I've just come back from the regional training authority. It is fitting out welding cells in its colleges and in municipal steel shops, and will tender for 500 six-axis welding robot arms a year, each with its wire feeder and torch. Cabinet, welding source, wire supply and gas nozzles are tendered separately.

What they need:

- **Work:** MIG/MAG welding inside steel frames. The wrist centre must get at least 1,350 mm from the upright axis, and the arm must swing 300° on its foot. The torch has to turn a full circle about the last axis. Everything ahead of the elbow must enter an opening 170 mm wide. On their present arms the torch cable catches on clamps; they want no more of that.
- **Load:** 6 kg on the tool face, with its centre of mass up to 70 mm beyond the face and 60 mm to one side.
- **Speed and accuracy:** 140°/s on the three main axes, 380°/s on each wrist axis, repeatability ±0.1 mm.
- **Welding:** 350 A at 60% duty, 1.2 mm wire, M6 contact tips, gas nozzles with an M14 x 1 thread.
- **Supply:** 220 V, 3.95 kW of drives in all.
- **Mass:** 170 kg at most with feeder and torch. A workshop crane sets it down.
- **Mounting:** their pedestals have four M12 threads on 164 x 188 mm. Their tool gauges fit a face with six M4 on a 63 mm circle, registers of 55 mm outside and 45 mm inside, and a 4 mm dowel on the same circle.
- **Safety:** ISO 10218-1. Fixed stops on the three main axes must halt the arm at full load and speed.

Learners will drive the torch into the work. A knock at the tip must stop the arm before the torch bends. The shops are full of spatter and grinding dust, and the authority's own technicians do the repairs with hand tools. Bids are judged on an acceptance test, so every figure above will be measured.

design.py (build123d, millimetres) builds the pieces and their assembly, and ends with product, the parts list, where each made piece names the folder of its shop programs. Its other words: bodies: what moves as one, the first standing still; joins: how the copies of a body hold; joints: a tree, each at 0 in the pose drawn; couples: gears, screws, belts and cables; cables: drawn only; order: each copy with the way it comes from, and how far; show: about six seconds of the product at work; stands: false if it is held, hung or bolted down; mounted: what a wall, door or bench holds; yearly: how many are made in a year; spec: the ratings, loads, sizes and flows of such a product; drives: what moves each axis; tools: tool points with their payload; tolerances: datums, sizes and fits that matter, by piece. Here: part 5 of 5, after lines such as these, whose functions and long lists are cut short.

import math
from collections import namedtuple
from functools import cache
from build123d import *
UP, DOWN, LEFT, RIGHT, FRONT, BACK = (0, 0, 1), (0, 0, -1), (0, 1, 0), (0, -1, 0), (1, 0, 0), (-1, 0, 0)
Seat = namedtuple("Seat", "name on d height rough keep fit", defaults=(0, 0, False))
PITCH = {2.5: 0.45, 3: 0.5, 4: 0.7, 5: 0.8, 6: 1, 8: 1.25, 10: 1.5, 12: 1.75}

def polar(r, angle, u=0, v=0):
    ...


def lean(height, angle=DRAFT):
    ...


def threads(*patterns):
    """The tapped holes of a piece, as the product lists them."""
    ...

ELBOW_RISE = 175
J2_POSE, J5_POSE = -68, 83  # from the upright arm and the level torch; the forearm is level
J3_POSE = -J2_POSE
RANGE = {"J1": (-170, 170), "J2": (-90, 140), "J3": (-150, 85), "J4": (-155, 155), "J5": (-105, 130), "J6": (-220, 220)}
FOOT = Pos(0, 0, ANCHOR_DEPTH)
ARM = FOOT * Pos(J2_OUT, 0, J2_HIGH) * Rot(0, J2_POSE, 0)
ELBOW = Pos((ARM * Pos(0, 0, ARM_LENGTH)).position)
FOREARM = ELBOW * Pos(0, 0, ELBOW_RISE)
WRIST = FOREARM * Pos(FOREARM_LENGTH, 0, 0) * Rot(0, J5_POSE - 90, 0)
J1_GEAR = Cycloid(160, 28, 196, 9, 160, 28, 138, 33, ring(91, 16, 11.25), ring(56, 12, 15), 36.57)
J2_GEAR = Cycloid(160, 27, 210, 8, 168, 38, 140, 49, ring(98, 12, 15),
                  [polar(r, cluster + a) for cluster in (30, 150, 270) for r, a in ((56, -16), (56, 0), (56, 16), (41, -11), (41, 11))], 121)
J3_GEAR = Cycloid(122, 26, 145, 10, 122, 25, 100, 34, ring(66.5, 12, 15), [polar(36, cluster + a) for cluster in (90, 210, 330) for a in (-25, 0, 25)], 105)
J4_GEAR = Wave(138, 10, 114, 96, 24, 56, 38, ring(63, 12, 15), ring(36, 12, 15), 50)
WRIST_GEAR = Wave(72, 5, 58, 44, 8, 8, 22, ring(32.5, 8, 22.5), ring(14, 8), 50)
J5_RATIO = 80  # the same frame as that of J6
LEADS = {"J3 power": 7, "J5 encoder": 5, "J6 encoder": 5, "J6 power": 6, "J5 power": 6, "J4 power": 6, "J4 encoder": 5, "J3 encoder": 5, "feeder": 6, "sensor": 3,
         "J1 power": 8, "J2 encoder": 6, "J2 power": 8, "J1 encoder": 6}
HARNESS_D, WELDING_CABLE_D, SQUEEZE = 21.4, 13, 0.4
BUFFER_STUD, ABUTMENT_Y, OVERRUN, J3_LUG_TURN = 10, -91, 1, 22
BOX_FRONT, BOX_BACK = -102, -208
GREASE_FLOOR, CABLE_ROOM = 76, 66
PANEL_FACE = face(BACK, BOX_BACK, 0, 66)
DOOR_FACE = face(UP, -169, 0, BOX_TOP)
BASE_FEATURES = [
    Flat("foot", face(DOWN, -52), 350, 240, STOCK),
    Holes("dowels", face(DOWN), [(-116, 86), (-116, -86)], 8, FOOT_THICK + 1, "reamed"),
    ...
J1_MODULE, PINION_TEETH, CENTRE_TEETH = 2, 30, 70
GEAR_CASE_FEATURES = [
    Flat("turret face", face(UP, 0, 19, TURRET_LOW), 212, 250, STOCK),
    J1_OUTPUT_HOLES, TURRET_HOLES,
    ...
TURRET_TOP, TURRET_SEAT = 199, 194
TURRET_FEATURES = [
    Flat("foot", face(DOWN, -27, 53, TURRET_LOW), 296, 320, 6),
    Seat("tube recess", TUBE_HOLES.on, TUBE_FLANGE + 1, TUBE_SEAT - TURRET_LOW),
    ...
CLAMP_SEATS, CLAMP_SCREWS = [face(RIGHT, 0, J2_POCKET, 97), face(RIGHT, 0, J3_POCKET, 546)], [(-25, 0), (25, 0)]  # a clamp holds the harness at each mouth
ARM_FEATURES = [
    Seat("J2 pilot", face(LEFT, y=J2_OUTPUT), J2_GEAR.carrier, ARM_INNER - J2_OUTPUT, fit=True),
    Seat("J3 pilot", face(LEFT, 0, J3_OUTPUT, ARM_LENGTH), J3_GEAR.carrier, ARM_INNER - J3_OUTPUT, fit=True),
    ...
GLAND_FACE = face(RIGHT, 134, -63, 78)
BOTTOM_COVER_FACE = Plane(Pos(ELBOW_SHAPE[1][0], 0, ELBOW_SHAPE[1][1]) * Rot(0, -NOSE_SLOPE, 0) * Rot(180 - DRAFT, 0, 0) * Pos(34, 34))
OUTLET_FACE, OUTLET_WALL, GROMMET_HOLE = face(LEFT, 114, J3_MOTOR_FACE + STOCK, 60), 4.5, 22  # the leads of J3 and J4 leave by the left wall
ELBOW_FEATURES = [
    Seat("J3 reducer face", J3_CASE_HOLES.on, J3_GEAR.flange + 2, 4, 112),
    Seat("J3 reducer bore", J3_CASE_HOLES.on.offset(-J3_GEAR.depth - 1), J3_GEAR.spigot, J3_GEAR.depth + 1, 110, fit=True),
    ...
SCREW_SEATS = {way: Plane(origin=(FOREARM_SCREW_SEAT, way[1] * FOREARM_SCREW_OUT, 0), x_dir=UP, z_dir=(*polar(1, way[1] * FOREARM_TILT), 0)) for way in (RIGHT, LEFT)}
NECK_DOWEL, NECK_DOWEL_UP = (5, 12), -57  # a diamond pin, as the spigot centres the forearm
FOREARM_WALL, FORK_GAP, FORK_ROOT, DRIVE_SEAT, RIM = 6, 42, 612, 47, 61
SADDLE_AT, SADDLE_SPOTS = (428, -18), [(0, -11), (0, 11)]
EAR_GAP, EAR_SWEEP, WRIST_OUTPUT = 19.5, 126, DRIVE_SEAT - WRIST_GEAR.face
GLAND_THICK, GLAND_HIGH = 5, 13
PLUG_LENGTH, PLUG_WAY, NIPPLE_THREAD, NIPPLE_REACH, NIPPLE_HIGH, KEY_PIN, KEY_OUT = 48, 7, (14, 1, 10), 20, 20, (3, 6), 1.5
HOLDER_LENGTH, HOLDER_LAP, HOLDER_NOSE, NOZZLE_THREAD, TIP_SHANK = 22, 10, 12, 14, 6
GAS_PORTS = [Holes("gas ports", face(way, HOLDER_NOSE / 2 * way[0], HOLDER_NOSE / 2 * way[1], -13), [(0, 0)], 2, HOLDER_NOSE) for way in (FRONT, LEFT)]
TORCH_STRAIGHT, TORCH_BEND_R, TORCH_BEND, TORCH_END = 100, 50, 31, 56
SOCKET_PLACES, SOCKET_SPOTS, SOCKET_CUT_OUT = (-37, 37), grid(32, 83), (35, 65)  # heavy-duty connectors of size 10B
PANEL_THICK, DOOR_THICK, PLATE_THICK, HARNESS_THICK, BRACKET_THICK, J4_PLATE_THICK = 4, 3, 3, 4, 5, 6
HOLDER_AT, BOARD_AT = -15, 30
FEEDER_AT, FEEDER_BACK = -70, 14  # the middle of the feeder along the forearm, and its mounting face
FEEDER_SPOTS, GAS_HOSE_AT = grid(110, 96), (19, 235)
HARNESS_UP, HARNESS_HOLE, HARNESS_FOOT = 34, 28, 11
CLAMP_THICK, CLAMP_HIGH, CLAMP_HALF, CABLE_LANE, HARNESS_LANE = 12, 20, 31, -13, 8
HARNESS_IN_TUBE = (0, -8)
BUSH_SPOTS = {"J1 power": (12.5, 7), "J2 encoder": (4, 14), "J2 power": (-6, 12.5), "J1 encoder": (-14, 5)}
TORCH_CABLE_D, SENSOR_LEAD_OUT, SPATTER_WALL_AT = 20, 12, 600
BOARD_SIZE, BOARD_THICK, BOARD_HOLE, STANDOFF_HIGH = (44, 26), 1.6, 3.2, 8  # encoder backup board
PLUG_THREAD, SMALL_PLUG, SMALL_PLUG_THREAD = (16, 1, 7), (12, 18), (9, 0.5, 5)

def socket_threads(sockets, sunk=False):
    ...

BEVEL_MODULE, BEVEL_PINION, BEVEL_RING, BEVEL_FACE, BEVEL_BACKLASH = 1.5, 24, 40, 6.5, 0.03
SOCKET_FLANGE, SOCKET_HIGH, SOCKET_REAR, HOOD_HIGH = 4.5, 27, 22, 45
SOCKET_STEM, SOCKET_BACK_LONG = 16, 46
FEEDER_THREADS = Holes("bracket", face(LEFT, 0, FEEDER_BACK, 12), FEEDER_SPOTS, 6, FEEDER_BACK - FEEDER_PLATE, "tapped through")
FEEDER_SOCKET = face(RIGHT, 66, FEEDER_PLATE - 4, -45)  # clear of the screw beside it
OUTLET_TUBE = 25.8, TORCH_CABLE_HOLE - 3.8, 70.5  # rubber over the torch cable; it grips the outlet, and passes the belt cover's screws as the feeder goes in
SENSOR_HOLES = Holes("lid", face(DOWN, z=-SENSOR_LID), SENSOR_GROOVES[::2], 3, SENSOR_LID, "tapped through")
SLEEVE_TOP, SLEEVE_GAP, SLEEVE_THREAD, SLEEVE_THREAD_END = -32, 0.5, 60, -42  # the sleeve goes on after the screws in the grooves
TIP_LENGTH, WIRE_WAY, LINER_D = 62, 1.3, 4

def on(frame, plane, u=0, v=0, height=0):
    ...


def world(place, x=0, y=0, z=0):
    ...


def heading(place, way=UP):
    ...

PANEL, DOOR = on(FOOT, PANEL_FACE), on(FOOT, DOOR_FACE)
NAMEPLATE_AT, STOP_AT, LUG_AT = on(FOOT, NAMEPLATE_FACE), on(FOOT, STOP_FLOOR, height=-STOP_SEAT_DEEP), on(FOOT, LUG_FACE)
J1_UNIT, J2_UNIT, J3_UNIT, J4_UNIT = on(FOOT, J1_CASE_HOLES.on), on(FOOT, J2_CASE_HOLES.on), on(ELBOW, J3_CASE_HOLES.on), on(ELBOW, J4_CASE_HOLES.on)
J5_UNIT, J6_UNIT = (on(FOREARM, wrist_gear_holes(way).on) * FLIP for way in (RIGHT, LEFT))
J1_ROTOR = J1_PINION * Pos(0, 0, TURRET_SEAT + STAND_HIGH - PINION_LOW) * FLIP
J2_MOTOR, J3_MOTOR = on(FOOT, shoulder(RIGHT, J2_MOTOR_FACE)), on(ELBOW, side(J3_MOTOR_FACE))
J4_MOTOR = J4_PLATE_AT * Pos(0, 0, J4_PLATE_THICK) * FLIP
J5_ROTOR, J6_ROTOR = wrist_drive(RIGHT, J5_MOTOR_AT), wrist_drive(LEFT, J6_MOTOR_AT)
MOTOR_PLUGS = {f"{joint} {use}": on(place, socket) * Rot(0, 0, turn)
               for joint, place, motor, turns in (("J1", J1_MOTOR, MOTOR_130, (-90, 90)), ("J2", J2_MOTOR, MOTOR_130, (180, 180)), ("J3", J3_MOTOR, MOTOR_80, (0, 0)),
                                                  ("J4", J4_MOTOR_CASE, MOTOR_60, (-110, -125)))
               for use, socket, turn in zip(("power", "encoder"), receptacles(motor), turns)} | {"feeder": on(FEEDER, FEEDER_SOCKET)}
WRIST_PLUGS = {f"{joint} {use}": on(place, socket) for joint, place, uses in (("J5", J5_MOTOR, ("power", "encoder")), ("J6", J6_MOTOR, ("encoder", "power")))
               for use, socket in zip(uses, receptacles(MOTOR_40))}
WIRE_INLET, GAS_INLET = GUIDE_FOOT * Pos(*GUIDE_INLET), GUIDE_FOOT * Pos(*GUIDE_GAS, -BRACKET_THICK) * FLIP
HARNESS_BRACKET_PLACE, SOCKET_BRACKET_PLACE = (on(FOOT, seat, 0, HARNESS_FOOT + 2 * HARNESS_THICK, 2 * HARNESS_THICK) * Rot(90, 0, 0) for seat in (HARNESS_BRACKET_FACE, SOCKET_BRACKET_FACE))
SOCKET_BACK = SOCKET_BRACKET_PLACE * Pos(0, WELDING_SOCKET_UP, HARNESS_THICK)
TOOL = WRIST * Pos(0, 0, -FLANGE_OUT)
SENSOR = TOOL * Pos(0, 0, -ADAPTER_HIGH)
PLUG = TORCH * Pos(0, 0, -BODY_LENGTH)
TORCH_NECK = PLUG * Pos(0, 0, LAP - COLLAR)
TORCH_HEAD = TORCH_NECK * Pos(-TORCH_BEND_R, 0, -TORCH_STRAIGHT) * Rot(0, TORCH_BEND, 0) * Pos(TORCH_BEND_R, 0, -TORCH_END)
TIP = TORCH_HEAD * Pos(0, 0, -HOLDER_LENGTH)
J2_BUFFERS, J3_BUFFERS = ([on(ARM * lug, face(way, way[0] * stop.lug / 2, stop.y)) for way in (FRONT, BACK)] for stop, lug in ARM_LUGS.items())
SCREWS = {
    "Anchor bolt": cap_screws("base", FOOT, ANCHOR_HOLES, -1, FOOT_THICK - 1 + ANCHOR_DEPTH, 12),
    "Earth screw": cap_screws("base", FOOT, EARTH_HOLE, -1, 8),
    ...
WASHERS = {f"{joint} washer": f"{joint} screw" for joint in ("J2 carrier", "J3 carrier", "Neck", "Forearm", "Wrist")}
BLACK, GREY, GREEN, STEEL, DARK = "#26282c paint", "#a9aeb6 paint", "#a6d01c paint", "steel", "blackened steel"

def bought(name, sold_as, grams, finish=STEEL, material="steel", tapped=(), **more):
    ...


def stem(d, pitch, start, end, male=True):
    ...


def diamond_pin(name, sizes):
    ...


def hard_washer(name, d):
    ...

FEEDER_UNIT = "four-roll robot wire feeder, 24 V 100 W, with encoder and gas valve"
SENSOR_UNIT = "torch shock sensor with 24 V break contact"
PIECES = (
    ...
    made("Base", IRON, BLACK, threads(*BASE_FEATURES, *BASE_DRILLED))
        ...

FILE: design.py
    | bought("Feeder body", FEEDER_UNIT, 3600, BLACK, "aluminium", threads(FEEDER_THREADS) + socket_threads([FEEDER_SOCKET]))
    | bought("Feeder rolls", FEEDER_UNIT, 650)
    | bought("Feeder outlet", FEEDER_UNIT, 240, "brass", "brass")
    | bought("Feeder cover", FEEDER_UNIT, 420, "#c4c0ba paint")
    | bought("Feeder rear window", FEEDER_UNIT, 5, "clear", "PC")
    | bought("Feeder front window", FEEDER_UNIT, 5, "clear", "PC")
    | bought("Feeder latch", FEEDER_UNIT, 4, "black plastic", "PA6")
    | bought("Outlet tube", f"insulating rubber tube 26 x 36 x {OUTLET_TUBE[2]}, cr", 43, "black rubber", "rubber CR")
    | bought("Shock sensor", SENSOR_UNIT, 540, BLACK, "aluminium", threads(SENSOR_HOLES) + stem(SLEEVE_THREAD, 1.5, SLEEVE_TOP, SLEEVE_THREAD_END))
    | bought("Sensor sleeve", SENSOR_UNIT, 110, BLACK, "aluminium", stem(SLEEVE_THREAD, 1.5, SLEEVE_TOP - SLEEVE_GAP, SLEEVE_THREAD_END - 1, male=False))
    | bought("Contact tip", "contact tip M6 for 1.2 mm wire", 12, "brass", "copper", stem(6, PITCH[6], TIP_SHANK, 0))
    | {"Dowel": {"bought": "ISO2338 8x20"}, "Standoff": {"bought": f"STANDOFF M3x{STANDOFF_HIGH}"}}
    | {"Key pin": {"bought": "ISO2338 {}x{}".format(*KEY_PIN)}} | diamond_pin("Neck dowel", NECK_DOWEL)
    | {name: {"bought": "ISO4035 M12"} for name in ("Feed-through nut", "Wire inlet nut")}
    | {name: {"bought": f"{s.standard} M{s.d}x{s.length}", "finish": DARK if name == "Anchor bolt" else "zinc steel"} for name, s in SCREWS.items()}
    | {name: hard_washer(name, SCREWS[screw].d)[name] for name, screw in WASHERS.items()}
    | bought("Sensor screw", SENSOR_UNIT, 0.6, "zinc steel", tapped=stem(3, PITCH[3], 0, -4))
)


def numbered(name, count):
    return [f"{name}-{k + 1}" for k in range(count)]


def copies(*names):
    """Full names of copies; a screw's or washer's name stands for its whole pattern, and a bare name for the first copy."""
    patterns = [SCREWS.get(WASHERS.get(name, name)) for name in names]
    return [copy for name, screws in zip(names, patterns) for copy in ([name] if name[-2] == "-" else numbered(name, len(screws.places) if screws else 1))]


LINKS = {
    "base": ["Base"],
    "turret": ["J1 reducer carrier", "Gear case", "Dowel", "Diamond pin", "Turret", "Cable tube", "Tube liner", "Lead bush", "Stop lug", "Lug dowel", "Lug diamond pin", "Zero plate-1", "Eye bolt",
               "Lifting eye-1", "Lifting eye-2", "Harness bracket", "Harness grommet", "Socket bracket", "Welding socket", "Socket back", "Motor stand", "Guide bracket", "Wire inlet",
               "Wire inlet nut", "Feed-through", "Feed-through nut", "Pinion bearing outer ring", "Large motor-1", "Large motor-2", *numbered("Motor plug", 4), "J2 reducer case",
               "Large O-ring-2"],
    "lower arm": ["Lower arm", "J2 reducer carrier", "J3 reducer carrier", "Lower sleeve", "Upper sleeve", "J2 dowel", "J3 dowel", "J2 carrier washer", "J3 carrier washer",
                  *numbered("J2 stop buffer", 2), *numbered("J3 stop buffer", 2), *numbered("Harness clamp", 4)],
    "elbow": ["Elbow housing", "J3 reducer case", "Small O-ring", "J3 motor", "Harness gland", "Gland insert", *numbered("Elbow side cover", 2), "Elbow top cover", "Elbow front cover",
              "Belt cover", "J4 motor plate", "Grommet", "Outlet grommet", "Torch cable grommet", "J4 motor", "J4 belt", "J4 reducer case", "Feeder bracket", "Feeder insulator",
              *numbered("Insulating bush", 4), "Feeder body", "Feeder rolls", "Feeder outlet", "Feeder cover", "Feeder rear window", "Feeder front window", "Feeder latch", "Outlet tube", "Hose grommet",
              "Zero plate-2", *numbered("Motor plug", 9)[4:]],
    "forearm": ["Forearm", "Neck", "Neck dowel", "Zero plate-3", "J4 reducer output", "Guard tube", "Spatter wall", "Right cover", "Left cover", "Wrist motor plate-1", "Wrist motor plate-2",
                "Wrist motor-1", "Wrist motor-2", "J5 belt", "J6 belt", "J5 reducer case", "Wrist reducer case", "Neck washer", "Forearm washer",
                *numbered("Wrist motor plug", 4), *numbered("Lead saddle", 2)],
    "wrist": ["Wrist housing", "J5 reducer output", "Inner seal", *numbered("Ear plug", 5), "Ear bearing outer ring", "J6 bearing outer ring", "Seal plate", "J6 seal", "Wrist washer",
              "Bearing cup", "Bell mouth"],
    "flange": ["Tool flange", "J6 bearing inner ring", "Bearing spacer", "Ring gear shim", "Bevel ring gear", "Guard ring", "Torch adapter", "Tool dowel", "Shock sensor", "Sensor sleeve",
               "Torch body", "Torch core", "Body dowel", "Neck plug", "Cable nipple", "Neck nut", "Torch neck", "Neck jacket", "Neck sleeve", "Tip holder", "Key pin", "Contact tip"],
    "J1 input": ["J1 reducer input", "Centre gear"],
    "J1 rotor": ["Large motor rotor-1", "Motor pinion", "Pinion cap", "Pinion bearing inner ring"],
    "J2 rotor": ["Large motor rotor-2", "J2 input gear"],
    "J3 rotor": ["J3 motor rotor", "J3 input gear"],
    "J4 input": ["J4 reducer input", "Hollow pulley"],
    "J4 rotor": ["J4 motor rotor", "J4 motor pulley"],
    "J5 input": ["J5 reducer input", "Input pulley-1"],
    "J5 rotor": ["Wrist motor rotor-1", "Small pulley-1"],
    "J6 pinion": ["Wrist reducer output", "Pinion shim", "Bevel pinion", "Ear bearing inner ring"],
    "J6 input": ["Wrist reducer input", "Input pulley-2"],
    "J6 rotor": ["Wrist motor rotor-2", "Large pulley"],
}


def axis(name, fixed, moving, place, way, pose=0):
    return {"name": name, "type": "hinge", "on": fixed, "moves": moving, "at": world(place), "axis": way, "range": [end - pose for end in RANGE[name]]}


def shaft(name, fixed, place, way):
    return {"name": name, "type": "hinge", "on": fixed, "moves": name, "at": world(place), "axis": way}


def reducer(follows, drive, ratio, first, second):
    return {"follows": follows, "drive": drive, "ratio": ratio, "between": copies(first, second), "unit": True}


def belt_stage(joint, first, second):
    return {"follows": f"{joint} rotor", "drive": f"{joint} input", "between": copies(first, second), "belt": f"{joint} belt-1"}


def drive(joint, motor, rated, peak, speed, number=1, **more):
    return {"joint": joint, "by": [f"{motor}-{number}", f"{motor} rotor-{number}"], "rated": rated, "peak": peak, "speed": speed, "brake": True, **more}


def close_bores(features):
    """The seats of the large reducers."""
    seats = [f for f in features if isinstance(f, Seat) and f.fit and f.d >= 100]
    return {"general": "ISO 2768-mK", "features": [{"at": tuple(f.on.offset(f.height / 2).origin), "d": f.d, "size": "H7", "ra": 1.6} for f in seats]}


def put(way, travel, *names):
    return {"put": [name for name in names if name[0] == "@"] or copies(*names), "from": way, "travel": travel}


def guide(name, *moves):
    """Along straight moves, from its place outward."""
    return {"put": copies(name), "path": moves}


def first(*names):
    return {"put": copies(*names)}


def screw_in(*names, sunk=2):
    return [put(heading(SCREWS[name].places[0]), SCREWS[name].length + sunk, name) for name in names]


def lay(how, *names):
    # O-rings are stretched on, sleeves opened at their slit, and endless belts hung on the motor's pulley and slid onto the open one before the motor is drawn back
    return {"put": copies(*names), "in_place": how}


def group(name, steps, way, travel):
    return [{"group": name, "steps": steps}, put(way, travel, f"@{name}")]


def wrist_motor_steps(joint, number, way, motor_pulley, driven_pulley):
    unit = [first(f"Wrist motor-{number}", f"Wrist motor rotor-{number}"), put(way, 25, f"Wrist motor plate-{number}"), *screw_in(f"{joint} motor screw"),
            put(way, 15, motor_pulley), *screw_in(f"{joint} set screw", sunk=8)]
    return [*group(f"{joint} motor", unit, way, 115), *screw_in(f"{joint} plate screw"), put(way, 15, driven_pulley), *screw_in(f"{joint} input set screw", sunk=8), lay("wound", f"{joint} belt")]


TOOL_DOWN, TIP_WAY = heading(TOOL, DOWN), heading(TIP, DOWN)
# Each lead is drawn in from its motor, crimp contacts first, and these are clicked into the inserts at the base.
# Leads, hoses and torch cable go in before the covers and panels that close their rooms; they have no step of their own
ORDER = [
    first("Base"), *screw_in("Anchor bolt", sunk=80), put(UP, 45, "Tube seal"), put(UP, 80, "Stop pin"), put(UP, 52, *numbered("Stop pad", 2)), *screw_in("J1 inlet plug", "Earth screw"),
    put(heading(NAMEPLATE_AT), 10, "Nameplate"), put(heading(NAMEPLATE_AT), 8, *numbered("Nameplate rivet", 4)), put(FRONT, 5, "Base zero plate"), *screw_in("Zero plate screw"),
    *group("J1 reducer", [first("J1 reducer case", "J1 reducer carrier", "J1 reducer input"), lay("opened", "Large O-ring-1")], UP, 60), *screw_in("J1 case screw"),
    # The pins that locate the turret are pressed into the gear case on the bench, so that no press force passes the reducer's bearings.
    *group("gear case", [first("Gear case"), put(UP, 12, "Dowel", "Diamond pin")], UP, 40),
    *screw_in("J1 carrier screw", "J1 drain plug"), put(UP, 20, "Centre gear"), *screw_in("Centre gear screw"),
    *group("turret", [first("Turret"), *group("cable tube", [first("Cable tube"), put(DOWN, 145, "Tube liner")], DOWN, 35), *screw_in("Cable tube screw")], UP, 125),
    *screw_in("Turret screw", "J1 grease plug", sunk=18), put(UP, 20, "Lead bush"),
    put(FRONT, 14, "Lug dowel", "Lug diamond pin"), put(FRONT, 14, "Stop lug"), *screw_in("Stop lug screw"), put(FRONT, 5, "Zero plate-1"),
    put(RIGHT, 15, "Eye bolt"), put(UP, 23, "Lifting eye-1", "Lifting eye-2"),
    put(RIGHT, 70, "Harness bracket"), put(UP, 10, "Socket bracket"), *screw_in("Harness bracket screw", "Socket bracket screw"),
    put(heading(HARNESS_BRACKET_PLACE), 11, "Harness grommet"), put(LEFT, 18, "Welding socket"), put(RIGHT, 14, "Socket back"),
    # On the bench, the bearing is pressed onto the stand's shoulder and the pinion into it, against a sleeve on the inner ring; the teeth are then felt into mesh, and the motor slides on last.
    *group("motor stand", [first("Motor stand"), put(UP, 85, "Pinion bearing outer ring", "Pinion bearing inner ring"),
                           *group("pinion", [first("Motor pinion"), put(DOWN, 8, "Pinion cap")], DOWN, 85)], UP, 45), *screw_in("Stand screw"),
    *group("J1 motor", [first("Large motor-1", "Large motor rotor-1"), put(LEFT, 10, "Motor plug-1", "Motor plug-2")], UP, 60), *screw_in("J1 motor screw"),
    *screw_in("J1 set screw", sunk=42), *screw_in("Window plug"),
    put(BACK, 10, "Guide bracket"), *screw_in("Guide bracket screw"), put(UP, 16, "Wire inlet"), put(DOWN, 12, "Wire inlet nut"), put(DOWN, 16, "Feed-through"), put(UP, 12, "Feed-through nut"),
    *group("J2 reducer", [first("J2 reducer case", "J2 reducer carrier"), lay("opened", "Large O-ring-2")], RIGHT, 65), *screw_in("J2 case screw", "J2 drain plug"),
    *group("J2 motor", [first("Large motor-2", "Large motor rotor-2"), put(RIGHT, 50, "J2 input gear"), *screw_in("J2 set screw"), put(UP, 10, "Motor plug-3", "Motor plug-4")], LEFT, 100),
    *screw_in("J2 motor screw"),
    *group("lower arm", [first("Lower arm"), put(LEFT, 22, "J2 dowel", "J3 dowel"),
                         *(put(heading(place), BUFFER_STUD + 2, name) for place, name in zip(J2_BUFFERS + J3_BUFFERS, numbered("J2 stop buffer", 2) + numbered("J3 stop buffer", 2)))], RIGHT, 35),
    put(RIGHT, 40, "J2 carrier washer"), *screw_in("J2 carrier screw", "J2 grease plug"),
    *group("elbow", [
        first("Elbow housing"),
        *group("J3 reducer", [first("J3 reducer case", "J3 reducer carrier"), lay("opened", "Small O-ring")], RIGHT, 50), *screw_in("J3 case screw", "J3 drain plug"),
        *group("J3 motor", [first("J3 motor", "J3 motor rotor"), put(RIGHT, 35, "J3 input gear"), *screw_in("J3 set screw")], LEFT, 100), *screw_in("J3 motor screw"),
        put(FRONT, 65, "J4 reducer case", "J4 reducer input", "J4 reducer output"), *screw_in("J4 case screw"), put(BACK, 75, "Hollow pulley"), *screw_in("J4 pulley screw"),
        *group("J4 motor", [first("J4 motor", "J4 motor rotor"), put(BACK, 32, "J4 motor plate"), *screw_in("J4 motor screw"), put(BACK, 16, "J4 motor pulley"), *screw_in("J4 set screw")],
               FRONT, 35), *screw_in("J4 plate screw"), lay("wound", "J4 belt"),
        put(UP, 10, "Motor plug-5", "Motor plug-6"), put(LEFT, 10, "Motor plug-7", "Motor plug-8", "Outlet grommet"),
        put(RIGHT, 10, "Harness gland", "Elbow side cover"), put(FRONT, 10, "Elbow front cover"), *screw_in("Gland screw", "Side cover screw", "Front cover screw"), put(RIGHT, 14, "Gland insert"),
        put(tuple(BOTTOM_COVER_FACE.z_dir), 5, "Elbow side cover-2"), put(UP, 10, "Elbow top cover"), *screw_in("Bottom cover screw", "Top cover screw"),
    ], LEFT, 30), put(RIGHT, 45, "J3 carrier washer"), *screw_in("J3 carrier screw", "J3 grease plug"),
    put(FRONT, 90, "Guard tube"), put(FRONT, 10, "Neck"), put(FRONT, 140, "Neck washer"), *screw_in("Neck screw"), put(RIGHT, 5, "Zero plate-2", "Zero plate-3"),
    put(FRONT, 9, "Neck dowel"), put(FRONT, 10, "Forearm"),
    *(put(tuple(seat.z_dir), SCREWS["Forearm screw"].length + 2, *copies(name)[k:k + 3]) for name in ("Forearm washer", "Forearm screw") for k, seat in zip((0, 3), SCREW_SEATS.values())),
    put(FRONT, 40, "Spatter wall"),
    *group("wrist", [first("Wrist housing"), put(TOOL_DOWN, 72, "Inner seal"), *screw_in("J6 grease plug")], FRONT, 110),
    put(RIGHT, 30, "J5 reducer case", "J5 reducer input", "J5 reducer output"), *screw_in("J5 case screw"),
    put(LEFT, 110, "Wrist washer"), put(LEFT, 110, "Wrist screw"), put(LEFT, 45, *numbered("Ear plug", 5)), put(heading(TOOL), 40, "Bell mouth"), *screw_in("Bell mouth screw", sunk=12),
    *group("J6 reducer", [first("Wrist reducer case", "Wrist reducer input", "Wrist reducer output"), put(RIGHT, 5, "Pinion shim"),
                          *group("bevel pinion", [first("Bevel pinion"), put(LEFT, 12, "Ear bearing outer ring", "Ear bearing inner ring")], RIGHT, 10), *screw_in("Bevel pinion screw")],
           LEFT, 45), *screw_in("J6 case screw"),
    *group("flange", [first("Tool flange"), *group("seal plate", [first("Seal plate"), put(TOOL_DOWN, 10, "J6 seal")], heading(TOOL), 65),
                      put(heading(TOOL), 52, "J6 bearing outer ring", "J6 bearing inner ring"), put(heading(TOOL), 52, "Bearing cup"), put(heading(TOOL), 45, "Bearing spacer"),
                      put(heading(TOOL), 5, "Ring gear shim"), put(heading(TOOL), 10, "Bevel ring gear"), *screw_in("Ring gear screw"), put(heading(TOOL), 18, "Guard ring")], TOOL_DOWN, 75),
    *screw_in("Seal plate screw"),
    guide("Lead saddle-1", (0, 20, 0), (45, 0, 45), (0, 90, 0)), *screw_in("Right saddle screw"), guide("Lead saddle-2", (0, -20, 0), (45, 0, 45), (0, 70, 0)), *screw_in("Left saddle screw"),
    *wrist_motor_steps("J5", 1, RIGHT, "Small pulley", "Input pulley-1"), *wrist_motor_steps("J6", 2, LEFT, "Large pulley", "Input pulley-2"),
    # The wrist motors go in bare; their plugs are fitted through the long window in the other cheek.
    *(guide(plug, (0, 0, -7), (0, out, 0)) for plug, out in zip(numbered("Wrist motor plug", 4), (55, 55, -55, -55))),
    put(RIGHT, 15, "Right cover"), put(LEFT, 15, "Left cover"), *screw_in("Right cover screw", "Left cover screw"),
    put(BACK, 10, "Belt cover"), *screw_in("Belt cover screw"), put(BACK, 8, "Grommet", "Torch cable grommet"),
    *group("rear panel", [first("Rear panel"), put(BACK, 25, "Connector housing-1", "Connector housing-2"), *screw_in("Connector screw")], BACK, 25), *screw_in("Panel screw"),
    put(BACK, 20, "Connector hood-1", "Connector hood-2"),
    *group("battery door", [first("Battery door"), put(UP, 10, "Standoff-1", "Standoff-2"), put(DOWN, 10, "Backup board"), put(DOWN, 10, "Cell holder"),
                            *screw_in("Board screw", "Holder screw"), put(DOWN, 12, "Backup cell-1", "Backup cell-2")], UP, 20), *screw_in("Door screw"),
    put(UP, 10, "Feeder bracket"), *screw_in("Feeder bracket screw"), put(LEFT, 10, "Hose grommet"), put(LEFT, 8, *numbered("Insulating bush", 4)), put(RIGHT, 10, "Feeder insulator"),
    *group("feeder", [first("Feeder body", "Feeder rolls", "Feeder outlet", "Feeder cover", "Feeder rear window", "Feeder front window", "Feeder latch"), put(FRONT, 17, "Outlet tube")],
           RIGHT, 140), *screw_in("Feeder screw"),
    guide("Motor plug-9", (0, -8, 0), (40, 0, 0), (0, -60, 0)),
    *group("adapter", [first("Torch adapter"), put(TOOL_DOWN, 26, "Tool dowel")], TOOL_DOWN, 10), *screw_in("Adapter screw"),
    put(TOOL_DOWN, 15, "Shock sensor", "Sensor screw"), *screw_in("Sensor mounting screw"),
    *group("torch body", [first("Torch body"), put(TOOL_DOWN, 60, "Torch core"), put(heading(TOOL), 8, "Body dowel")], TOOL_DOWN, 15), put(TOOL_DOWN, 105, "Sensor sleeve"),
    # The jacket is slid over the copper tube while both are straight, and they are bent as one. Sleeve and nut go on over the holder once both ends are soldered;
    # the torch cable hangs out of the body while its nipple is screwed in.
    *group("torch neck", [first("Torch neck"), {**first("Neck jacket"), "along": "Torch neck-1"}, put(heading(TOOL), 25, "Neck plug"), put(TIP_WAY, 12, "Tip holder"),
                          put(heading(TOOL, FRONT), 6, "Key pin"), {**first("Neck sleeve"), "along": "Neck jacket-1"}, {**first("Neck nut"), "along": "Neck sleeve-1"},
                          put(heading(TOOL), 22, "Cable nipple"), *screw_in("Nipple set screw"), put(TIP_WAY, 10, "Contact tip")], TOOL_DOWN, 75),
    put(RIGHT, 45, "Harness clamp-1", "Harness clamp-2"), put(RIGHT, 25, "Harness clamp-3", "Harness clamp-4"), *screw_in("Clamp screw"), lay("opened", "Lower sleeve"), lay("opened", "Upper sleeve"),
]


# A cable's way is given by corners, which may have a bend radius of their own, and drawn through stations, each with its direction and one across it.
Corner = namedtuple("Corner", "body at radius", defaults=(None,))
Station = namedtuple("Station", "body at along across leg", defaults=(None, ()))


def way(body, frame, *points, radius=None):
    return [Corner(body, Vector(world(frame, *point)), radius) for point in points]


def course(radius, *corners, across=Vector(LEFT)):
    """The stations of a way along corners, with bends of the radius, or as large as the corners leave room for; what lies across the way doesn't twist."""
    legs = [(b.at - a.at).normalized() for a, b in zip(corners, corners[1:])]
    wanted = [0, *(max((corner.radius or radius) * math.tan(math.radians(a.get_angle(b)) / 2), 6) for corner, a, b in zip(corners[1:], legs, legs[1:])), 0]
    stations = []
    for k, (leg, before) in enumerate(zip(legs, legs[:1] + legs)):
        across = across - (before + leg) * (across.dot(leg) / (1 + before.dot(leg)))
        room = (corners[k + 1].at - corners[k].at).length
        start, end = (w * min(1, room / (wanted[k] + wanted[k + 1] + 1e-9)) for w in wanted[k:k + 2])
        ends = [(corners[k].body, start), (corners[k + 1].body, room - end)]
        if room - start - end < 2:
            ends = [ends[0] if k == 0 else ends[1] if k == len(legs) - 1 else (corners[k].body, (start + room - end) / 2)]
        stations += [Station(body, corners[k].at + leg * s, leg, across, corners[k:k + 2]) for body, s in ends]
    return stations


def drawn(d, finish, stations):
    return {"d": d, "finish": finish, "through": [[s.body, [round(c, 2) for c in s.at], [round(c, 3) for c in s.along]] for s in stations]}


def cable(d, finish, *corners):
    return drawn(d, finish, course(BEND * d, *corners))


def in_clamp(k, lane, beyond=0):
    """The middle of a bay of the lower or the upper clamp, or so far further along the arm."""
    return tuple(CLAMP_SEATS[k].from_local_coords((lane, beyond, CLAMP_HIGH)))


def in_arm(lane):
    return in_clamp(0, lane, 40), in_clamp(1, lane, -40)


def lay_spot(name):
    """Where a lead lies in the section of the harness, or beside it."""
    core, *layer = (lead for lead in LEADS if lead not in BUSH_SPOTS)
    if name in BUSH_SPOTS:
        return polar((HARNESS_D + LEADS[name]) / 2, BESIDE_STEP * (list(BUSH_SPOTS).index(name) - 1.5))
    if name == core:
        return 0, 0
    sizes = [LEADS[lead] for lead in layer]
    return polar((HARNESS_D - max(sizes)) / 2, LAY_TURN + 360 * (sum(sizes[:layer.index(name)]) + LEADS[name] / 2) / sum(sizes))


def strand_spot(name):
    """Where a lead lies in the section of a loop, against the wall of its strand's sleeve."""
    angle, strand = next((angle, strand) for angle, strand in STRANDS.items() if name in strand)
    sizes = [LEADS[lead] for lead in strand]
    share = (sum(sizes[:strand.index(name)]) + LEADS[name] / 2) / sum(sizes)
    return polar((FABRIC_D - LEADS[name]) / 2 - FABRIC_WALL, angle + 180 + 360 * share, *polar(STRAND_OUT, angle))


def beside(station, gripped, parted):
    """The station, moved across its way to one spot of the section inside the loops of J2 and J3, and to the other elsewhere."""
    u, v = parted if all(corner in J2_LOOP + J3_LOOP for corner in station.leg) else gripped
    return station._replace(at=station.at + station.across * u + station.along.cross(station.across) * v)


def lead(name, ahead, *tail):
    """In one length from its connector at the base, along the harness and so far ahead, then on by corners of its own."""
    (u, v), d = lay_spot(name), LEADS[name]
    trunk, parted = (course(FIXED_BEND, *J1_LOOP), None) if name in BUSH_SPOTS else (HARNESS, strand_spot(name))
    laid = [beside(station, (u, v), parted) for station in trunk]
    socket = Station("base", Vector(world(FOOT, SOCKET_END, SOCKET_PLACES["power" in name] + u / 2, PANEL_FACE.origin.Z + 2 * v)), Vector(FRONT))
    body, end, along, *_ = laid[-1]
    return drawn(d, RUBBER, [socket, *laid[:-1], *course(BEND * d, Corner(body, end), Corner(body, end + along * ahead), *tail)])


def loop_sleeves(*corners):
    """The fabric sleeves of a loop's three strands, which are tied together at the grips."""
    stations = course(LOOP_BEND, *corners, across=next(s.across for s in HARNESS if s.leg[1] == corners[1]))
    return [drawn(FABRIC_D, FABRIC, [beside(s, polar(STRAND_TIED, angle), polar(STRAND_OUT, angle)) for s in stations]) for angle in STRANDS]


def into_plug(body, name):
    return way(body, MOTOR_PLUGS[name], (34 + 5 * LEADS[name], 0, 20), (34, 0, 20))


def turret_lead(name, *over):
    """Through its hole in the bush to the J1 or J2 motor."""
    return lead(name, 10, *way("turret", FOOT, *((*BUSH_SPOTS[name], z) for z in (TURRET_TOP - 40, TURRET_TOP + 31)), *over), *into_plug("turret", name))


def elbow_lead(name, u, v, *over):
    """Through the grommet in the left wall, at u and v, to the J3 or J4 motor."""
    return lead(name, 20, *way("elbow", on(ELBOW, OUTLET_FACE), (u, v, -14), (u, v, 22)), *way("elbow", ELBOW, *over), *into_plug("elbow", name))


def through_j4(lane, y, z):
    """A slack S in the elbow at the lane, and on through J4 at y and z."""
    riser = 119 - z
    return [lane - GLAND_FACE.origin.Y, *way("elbow", ELBOW, (180, lane, 76), (180, lane, 120), (riser, lane + 24, 120), (riser, y, ELBOW_RISE + z), (165, y, ELBOW_RISE + z)),
            *way("forearm", FOREARM, (270, y, z))]


def wrist_lead(name, lane, y, z):
    """Through J4 and under the saddle on its cheek to a wrist motor."""
    d, plug = LEADS[name], WRIST_PLUGS[name]
    out, tier = math.copysign(FORK_GAP - 5 - d / 2, y), 2.5 if "power" in name else -3
    below = (FOREARM.inverse() * plug * Pos(0, 0, SMALL_PLUG[1] + 23 - tier)).position
    return lead(name, *through_j4(lane, y, z), *way("forearm", FOREARM, *((SADDLE_AT[0] + x, out, SADDLE_AT[1] + tier) for x in (-16, 10)), tuple(below)),
                *way("forearm", plug, (0, 0, SMALL_PLUG[1])))


def torch_way(y):
    """From J4 on: a wave in neck and forearm holds the length that J5 draws out at the end of its range."""
    return [*way("forearm", FOREARM, (335, y, 48), (445, y, -54), (545, y, 0), (635, y, 0), (702, y, 54), radius=BEND * TORCH_CABLE_D),
            *way("wrist", WRIST, (0, y, 58), radius=BEND * TORCH_CABLE_D)]


RUBBER, FABRIC, FABRIC_D, FABRIC_WALL = "black rubber", "#b4b8c0 plastic", 15, 0.5
# In its loops the harness parts into three strands, at these angles of its section, that slide on each other and so bend more easily than one thick bundle.
STRANDS = {90: ("J6 power", "J5 power", "J4 power"), 210: ("J4 encoder", "J3 encoder", "feeder"), 330: ("sensor", "J5 encoder", "J6 encoder", "J3 power")}
STRAND_OUT, STRAND_TIED = FABRIC_D / math.sqrt(3), 6
BEND, FIXED_BEND, LOOP_BEND = 3.4, 30, 45  # of a single cable, in diameters; radii of the harness where it lies still and where it moves
CONDUIT_BEND = 100  # the wire in its conduit is bent no tighter than on its spool
LAY_TURN, BESIDE_STEP = -56, 29
SOCKET_END = BOX_BACK - PANEL_THICK + SOCKET_REAR
# The backup board's lead lies in a loop under the battery door, so that the door can be laid aside with the cells still plugged in
BACKUP_LEAD_AT, BACKUP_LOOP_END, BACKUP_LOOP_WIDE = BOARD_AT + 7, -40, 21
J1_LOOP_UP, J2_LOOP_LOW = 24, 165
J1_LOOP = [*way("base", FOOT, *((x, y, J1_LOOP_UP) for x, y in ((-114, 0), (-92, 0))), radius=44),
           *way("base", FOOT, *((x, y, J1_LOOP_UP) for x, y in ((-30, 66), (66, 66), (66, -68))), radius=64),
           *way("base", FOOT, *((x, y, J1_LOOP_UP) for x, y in ((-60, -68), (-60, HARNESS_IN_TUBE[1]), HARNESS_IN_TUBE)), (*HARNESS_IN_TUBE, CABLE_ROOM))]
PAST_BRACKET = tuple((FOOT.inverse() * HARNESS_BRACKET_PLACE * Pos(0, HARNESS_UP, 58)).position)
J2_LOOP = [*way("turret", FOOT, PAST_BRACKET, (*PAST_BRACKET[:2], J2_LOOP_LOW), (12, -172, J2_LOOP_LOW), radius=LOOP_BEND),
           *way("lower arm", ARM, (-42, -186, 46), in_clamp(0, HARNESS_LANE, -42), radius=LOOP_BEND)]
J3_LOOP = [*way("lower arm", ARM, in_clamp(1, HARNESS_LANE, 28), (-22, -180, 622), radius=LOOP_BEND),
           *way("elbow", ELBOW, (-82, -178, -4), (-84, -168, 56), (-24, -158, 98), (GLAND_FACE.origin.X, -128, GLAND_FACE.origin.Z), radius=LOOP_BEND)]
UPPER_WAY = [*way("turret", FOOT, (*HARNESS_IN_TUBE, PAST_BRACKET[2])), *J2_LOOP, *way("lower arm", ARM, *in_arm(HARNESS_LANE)), *J3_LOOP, *way("elbow", on(ELBOW, GLAND_FACE), (0, 0, 0))]
HARNESS = course(FIXED_BEND, *J1_LOOP, *UPPER_WAY)
# Supply: the drives, the brake outputs and the two-channel stop circuit that cuts them stand in the cabinet, on 220 V.
#   Motor rails, 220 V three-phase from one drive each, by the power connector's 10 A poles and a lead to each motor's plug. J1 and J2 (6 A, 18 A peak; 1.5 mm2) and
#     J3 (4.5 A, 14 A peak; 0.75 mm2) have two poles to a phase; J4 (2.8 A, 8.5 A peak), J5 and J6 (1 A, 3 A peak; all 0.5 mm2) have one.
#   Brakes, 24 V 3 A in all, from the cabinet's brake relays: two cores in each motor's power lead. Earth: one core in each, to the insert's earth contact, and the screw on the foot.
#   Encoders, 5 V 1 A, by the signal connector, each on a screened lead of its own. With the cabinet off, two 3.6 V cells keep their count: the backup board's lead
#     is spliced to their battery pairs behind that connector.
#   Feeder and gas valve, 24 V 6 A from the welding source, and the shock sensor's 24 V break contact in the stop circuit: signal connector, a lead to each.
#   Poles in use, of 42 each: power 18 + 9 and 12 for brakes, 39; signal 6 x 5 with screens, 4 for feeder and valve, 4 for the feeder's encoder and 2 for the sensor, 40.
#   Welding current, 350 A at 60% on 50 mm2: socket on the turret, welding cable, feeder outlet, torch cable, nipple, plug, neck, holder, tip; it returns by the work's own lead.
#     The torch cable and the sensor's lead have silicone sheaths for 180 C, and the gas tube in the torch cable is of PTFE.
#   Gas: feed-through on the guide bracket, hose, valve, torch cable, plug, neck, ports of the holder. Wire: inlet, conduit, rolls, the torch cable's liner, tip.
# Welding current, gas and wire come to the turret from above, and stay out of J1. The leads are torsion cables for 360 degrees a metre each way. They fill 26% of the J1 liner;
# with a slack turn in the base they twist over 0.8 m between connectors and bush, 215 degrees a metre, and in J4 over 0.5 m between gland and saddles, 310 degrees a metre
# The harness is also held at the turret's bracket and at both mouths of the arm; in the loops of J2 and J3 between these grips each strand lies in a fabric sleeve.
CABLES = [
    turret_lead("J1 power", (24, 30, 252), (36, 100, 258), (32, 200, 268)),
    turret_lead("J1 encoder", (-60, 14, 246), (-60, 16, 470)),
    turret_lead("J2 power", (-40, 14, 272), (-40, 16, 474), (-14, 75, 462)),
    turret_lead("J2 encoder", (8, 28, 244), (42, 100, 248), (60, 200, 262), (10, 190, 380)),
    elbow_lead("J3 power", 3, -3, (114, 63, 75)), elbow_lead("J3 encoder", -3.5, -3.5, (100, 129, 54)),
    elbow_lead("J4 power", 3.5, 4, (122, 84, 56), (124, 130, 114), (128, 172, 116)), elbow_lead("J4 encoder", -3, 3, (114, 84, 52), (116, 130, 114), (116, 186, 116)),
    wrist_lead("J5 power", -31.5, 12.6, -6.6), wrist_lead("J5 encoder", -25.5, 7.5, -12.4), wrist_lead("J6 power", -38, -12.6, -6.6), wrist_lead("J6 encoder", -44, -7.5, -12.4),
    lead("feeder", 24, *way("elbow", ELBOW, (128, -42, 161), (76, -42, 161)), *into_plug("elbow", "feeder")),
    lead("sensor", *through_j4(-20, SENSOR_LEAD_OUT, 2), *torch_way(SENSOR_LEAD_OUT), *way("flange", SENSOR, (0, SENSOR_LEAD_OUT, -40))),  # tied to the torch cable
    *loop_sleeves(*way("turret", HARNESS_BRACKET_PLACE, (0, HARNESS_UP, 10)), *J2_LOOP, *way("lower arm", ARM, in_clamp(0, HARNESS_LANE, -12))),
    *loop_sleeves(*way("lower arm", ARM, in_clamp(1, HARNESS_LANE, 12)), *J3_LOOP, *way("elbow", on(ELBOW, GLAND_FACE), (0, 0, GLAND_HIGH + 1))),
    cable(WELDING_CABLE_D, RUBBER, *way("turret", SOCKET_BACK, (0, 0, SOCKET_BACK_LONG), (0, 0, SOCKET_BACK_LONG + 36)), *way("turret", FOOT, (-90, -120, 172), (-20, -192, 172)),
          *way("lower arm", ARM, (-70, -170, 52), in_clamp(0, CABLE_LANE, -48), *in_arm(CABLE_LANE), in_clamp(1, CABLE_LANE, 28), (-45, -176, 610)),
          *way("elbow", ELBOW, (-104, -178, -20), (-108, -164, 68), (-40, -132, 104), (19, -90, 106), (19, -68, 175), (19, -24, 175))),  # welding cable

    cable(6, RUBBER, *way("turret", GAS_INLET, (0, 0, -BRACKET_THICK - 10), (0, 0, -150)), *way("turret", FOOT, (-225, 110, 620), radius=CONDUIT_BEND),
          *way("elbow", ELBOW, (-25, 235, -30), (-350, 392, -76), (-388, 388, 170), (-120, 190, GAS_HOSE_AT[1]),
               *((GAS_HOSE_AT[0], y, GAS_HOSE_AT[1]) for y in (90, -3)), (GAS_HOSE_AT[0], -3, 209))),  # gas hose
    drawn(8, RUBBER, course(CONDUIT_BEND, *way("turret", WIRE_INLET, (0, 0, 38), (0, 0, 125)), *way("turret", FOOT, (-235, 125, 620)),
                            *way("elbow", ELBOW, (-35, 250, -30), (-380, 420, -80), (-515, 350, 20), (-400, 115, 95), (-245, 0, ELBOW_RISE), (FEEDER_AT - 58, 0, ELBOW_RISE)))),  # wire conduit
    cable(TORCH_CABLE_D, RUBBER, *way("elbow", FOREARM, (42, 0, 0), (140, 0, 2)), *way("forearm", FOREARM, (270, 0, 3)), *torch_way(0),
          *way("flange", PLUG, (0, 0, PLUG_LENGTH + NIPPLE_HIGH))),  # torch cable
    cable(LINER_D, STEEL, *way("flange", PLUG, (0, 0, PLUG_LENGTH + NIPPLE_HIGH)), *way("flange", TORCH_NECK, (0, 0, -TORCH_STRAIGHT - lean(TORCH_BEND_R, TORCH_BEND / 2)), radius=TORCH_BEND_R),
          *way("flange", TIP, (0, 0, TIP_SHANK))),  # its liner, which runs on through the neck into the tip
    # One twin lead from each cell to the board, on JST PH plugs, and one from the board to the signal connector, on a JST XH plug.
    *(cable(1.5, RUBBER, *way("base", DOOR, (u, HOLDER_AT + 26, -12), (u, HOLDER_AT + 26, -24), (u, BOARD_AT - 8, -24), (u, BOARD_AT - 8, -12))) for u in (-9, 9)),
    cable(3, RUBBER, *way("base", DOOR, (0, BACKUP_LEAD_AT, -14), (0, BACKUP_LEAD_AT, -32), (0, BACKUP_LOOP_END, -32), (BACKUP_LOOP_WIDE, BACKUP_LOOP_END, -32),
                          (BACKUP_LOOP_WIDE, BACKUP_LEAD_AT, -42), (SOCKET_END - DOOR_FACE.origin.X, BACKUP_LEAD_AT, -42))),
]

product = {
    "name": "Six-axis hollow-wrist welding robot arm",
    "yearly": 500,
    "pieces": PIECES,
    "bodies": {body: copies(*names, *(name for name, screws in SCREWS.items() if screws.body == body)) for body, names in LINKS.items()},
    "joins": [[*copies(a, b), how] for a, b, how in [
        ("Nameplate", "Base", "glue"), ("Tube seal", "Base", "press"), ("Standoff-1", "Battery door", "press"), ("Standoff-2", "Battery door", "press"),
        ("Backup cell-1", "Cell holder", "snap"), ("Backup cell-2", "Cell holder", "snap"), ("Harness grommet", "Harness bracket", "snap"),
        ("Stop pin", "Base", "glue"), ("Stop pad-1", "Base", "glue"), ("Stop pad-2", "Base", "glue"),  # the pin with a retaining compound of low strength, so that it can be drawn
        ("J2 dowel", "Lower arm", "press"), ("J3 dowel", "Lower arm", "press"), ("Lead bush", "Tube liner", "press"), ("Tube liner", "Cable tube", "press"), ("Gland insert", "Harness gland", "press"),
        ("Lug dowel", "Turret", "press"), ("Lug diamond pin", "Turret", "press"), ("Neck dowel", "Neck", "press"), ("Tool dowel", "Torch adapter", "press"), ("Body dowel", "Torch body", "press"),
        *((rivet, "Base", "press") for rivet in numbered("Nameplate rivet", 4)),
        ("Zero plate-1", "Stop lug", "glue"), ("Zero plate-2", "Elbow housing", "glue"), ("Zero plate-3", "Neck", "glue"), ("Spatter wall", "Forearm", "glue"),
        ("Dowel", "Gear case", "press"), ("Diamond pin", "Gear case", "press"),
        ("Outlet grommet", "Elbow housing", "snap"), ("Grommet", "Belt cover", "snap"), ("Torch cable grommet", "Belt cover", "snap"), ("Hose grommet", "Feeder bracket", "snap"),
        ("Pinion bearing inner ring", "Motor pinion", "press"), ("Pinion bearing outer ring", "Motor stand", "press"), ("Pinion cap", "Motor pinion", "press"),
        *((plug, "Wrist housing", "press") for plug in numbered("Ear plug", 5)),
        ("Inner seal", "Wrist housing", "press"), ("J6 seal", "Seal plate", "press"), ("Ear bearing outer ring", "Wrist housing", "press"),
        ("Ear bearing inner ring", "Bevel pinion", "press"), ("Key pin", "Neck plug", "press"),
        ("Guard ring", "Bevel ring gear", "glue"),  # retaining compound
        ("Torch core", "Torch body", "glue"),  # heat-conducting epoxy, good for 180 C
        ("Lower sleeve", "Lower arm", "glue"), ("Upper sleeve", "Lower arm", "glue"),  # held by tape
        ("Feeder rolls", "Feeder body", "press"), ("Feeder outlet", "Feeder body", "press"),  # the rolls turn on their axles, and the outlet sits in an insulator
        ("Feeder cover", "Feeder body", "press"), ("Feeder latch", "Feeder cover", "press"),  # the cover swings up on its pins once the latch is lifted
        ("Feeder rear window", "Feeder cover", "glue"), ("Feeder front window", "Feeder cover", "glue"),
        ("Outlet tube", "Feeder outlet", "press"),
        ("Torch neck", "Neck plug", "solder"), ("Tip holder", "Torch neck", "solder"), ("Neck jacket", "Neck plug", "solder"), ("Tip holder", "Neck jacket", "solder"),  # silver solder
    ]],
    "joints": [
        axis("J1", "base", "turret", J1_UNIT, UP),
        axis("J2", "turret", "lower arm", J2_UNIT, LEFT, J2_POSE),
        axis("J3", "lower arm", "elbow", J3_UNIT, LEFT, J3_POSE),
        axis("J4", "elbow", "forearm", J4_UNIT, FRONT),
        axis("J5", "forearm", "wrist", WRIST, LEFT, J5_POSE),
        axis("J6", "wrist", "flange", TOOL, TOOL_DOWN),
        shaft("J1 input", "turret", J1_UNIT, UP), shaft("J1 rotor", "turret", J1_ROTOR, UP),
        shaft("J2 rotor", "turret", J2_MOTOR, LEFT), shaft("J3 rotor", "elbow", J3_MOTOR, LEFT),
        shaft("J4 input", "elbow", J4_UNIT, FRONT), shaft("J4 rotor", "elbow", J4_MOTOR, FRONT),
        shaft("J5 input", "forearm", J5_UNIT, LEFT), shaft("J5 rotor", "forearm", J5_ROTOR, LEFT),
        shaft("J6 pinion", "wrist", WRIST * Pos(0, WRIST_OUTPUT, 0), LEFT), shaft("J6 input", "forearm", J6_UNIT, LEFT), shaft("J6 rotor", "forearm", J6_ROTOR, LEFT),
    ],
    "couples": [
        reducer("J1 input", "J1", J1_GEAR.ratio, "J1 reducer input", "J1 reducer carrier"),
        {"follows": "J1 rotor", "drive": "J1 input", "ratio": -CENTRE_TEETH / PINION_TEETH, "between": copies("Motor pinion", "Centre gear")},
        reducer("J2 rotor", "J2", J2_GEAR.ratio, "J2 input gear", "J2 reducer carrier"),
        reducer("J3 rotor", "J3", -J3_GEAR.ratio, "J3 input gear", "J3 reducer carrier"),
        reducer("J4 input", "J4", -J4_GEAR.ratio, "J4 reducer input", "J4 reducer output"), belt_stage("J4", "J4 motor pulley", "Hollow pulley"),
        reducer("J5 input", "J5", -J5_RATIO, "J5 reducer input", "J5 reducer output"), belt_stage("J5", "Small pulley", "Input pulley-1"),
        {"follows": "J6 pinion", "drive": "J6", "ratio": -BEVEL_RING / BEVEL_PINION, "between": copies("Bevel pinion", "Bevel ring gear")},
        reducer("J6 input", "J6 pinion", -WRIST_GEAR.ratio, "Wrist reducer input", "Wrist reducer output"), belt_stage("J6", "Large pulley", "Input pulley-2"),
    ],
    "drives": [
        drive("J1", "Large motor", 400, 1000, 240), drive("J2", "Large motor", 500, 1250, 160, 2), drive("J3", "J3 motor", 167, 412, 230),
        drive("J4", "J4 motor", 31, 90, 430), drive("J5", "Wrist motor", 15, 29, 430), drive("J6", "Wrist motor", 11, 34, 450, 2, **{"with": "J5"}),
    ],
    "tools": [{"on": "Tool flange-1", "at": world(TOOL), "payload_kg": 6}],
    "tolerances": {
        "Base": close_bores(BASE_FEATURES), "Gear case": close_bores(GEAR_CASE_FEATURES), "Turret": close_bores(TURRET_FEATURES), "Lower arm": close_bores(ARM_FEATURES),
        "Elbow housing": close_bores(ELBOW_FEATURES),
    },
    "cables": CABLES,
    "order": ORDER,
    "show": [
        {"move": {"J1": -30, "J2": 88, "J3": -62, "J5": -30}, "seconds": 1.5},
        {"move": {"J1": 25, "J4": 20, "J6": 50}, "seconds": 2, "steady": True},
        {"move": {"J2": 100, "J3": -80, "J4": -45, "J5": -12, "J6": -180}, "seconds": 1.5},
        {"move": {"J1": 0, "J2": 0, "J3": 0, "J4": 0, "J5": 0, "J6": 0}, "seconds": 1.5},
    ],
    "stands": False,
    "mounted": copies("Base", "Anchor bolt"),
    "spec": {
        "grams": 151000,
        "volts": 220, "watts": 3950,
        "flows": [{"of": "argon", "bar": 0.3, "in": world(PLUG, z=PLUG_LENGTH - 2), "out": world(TORCH_HEAD, 5, 0, GAS_PORTS[0].on.origin.Z), "bore": 1.8}],  # from the torch cable on
    },
}
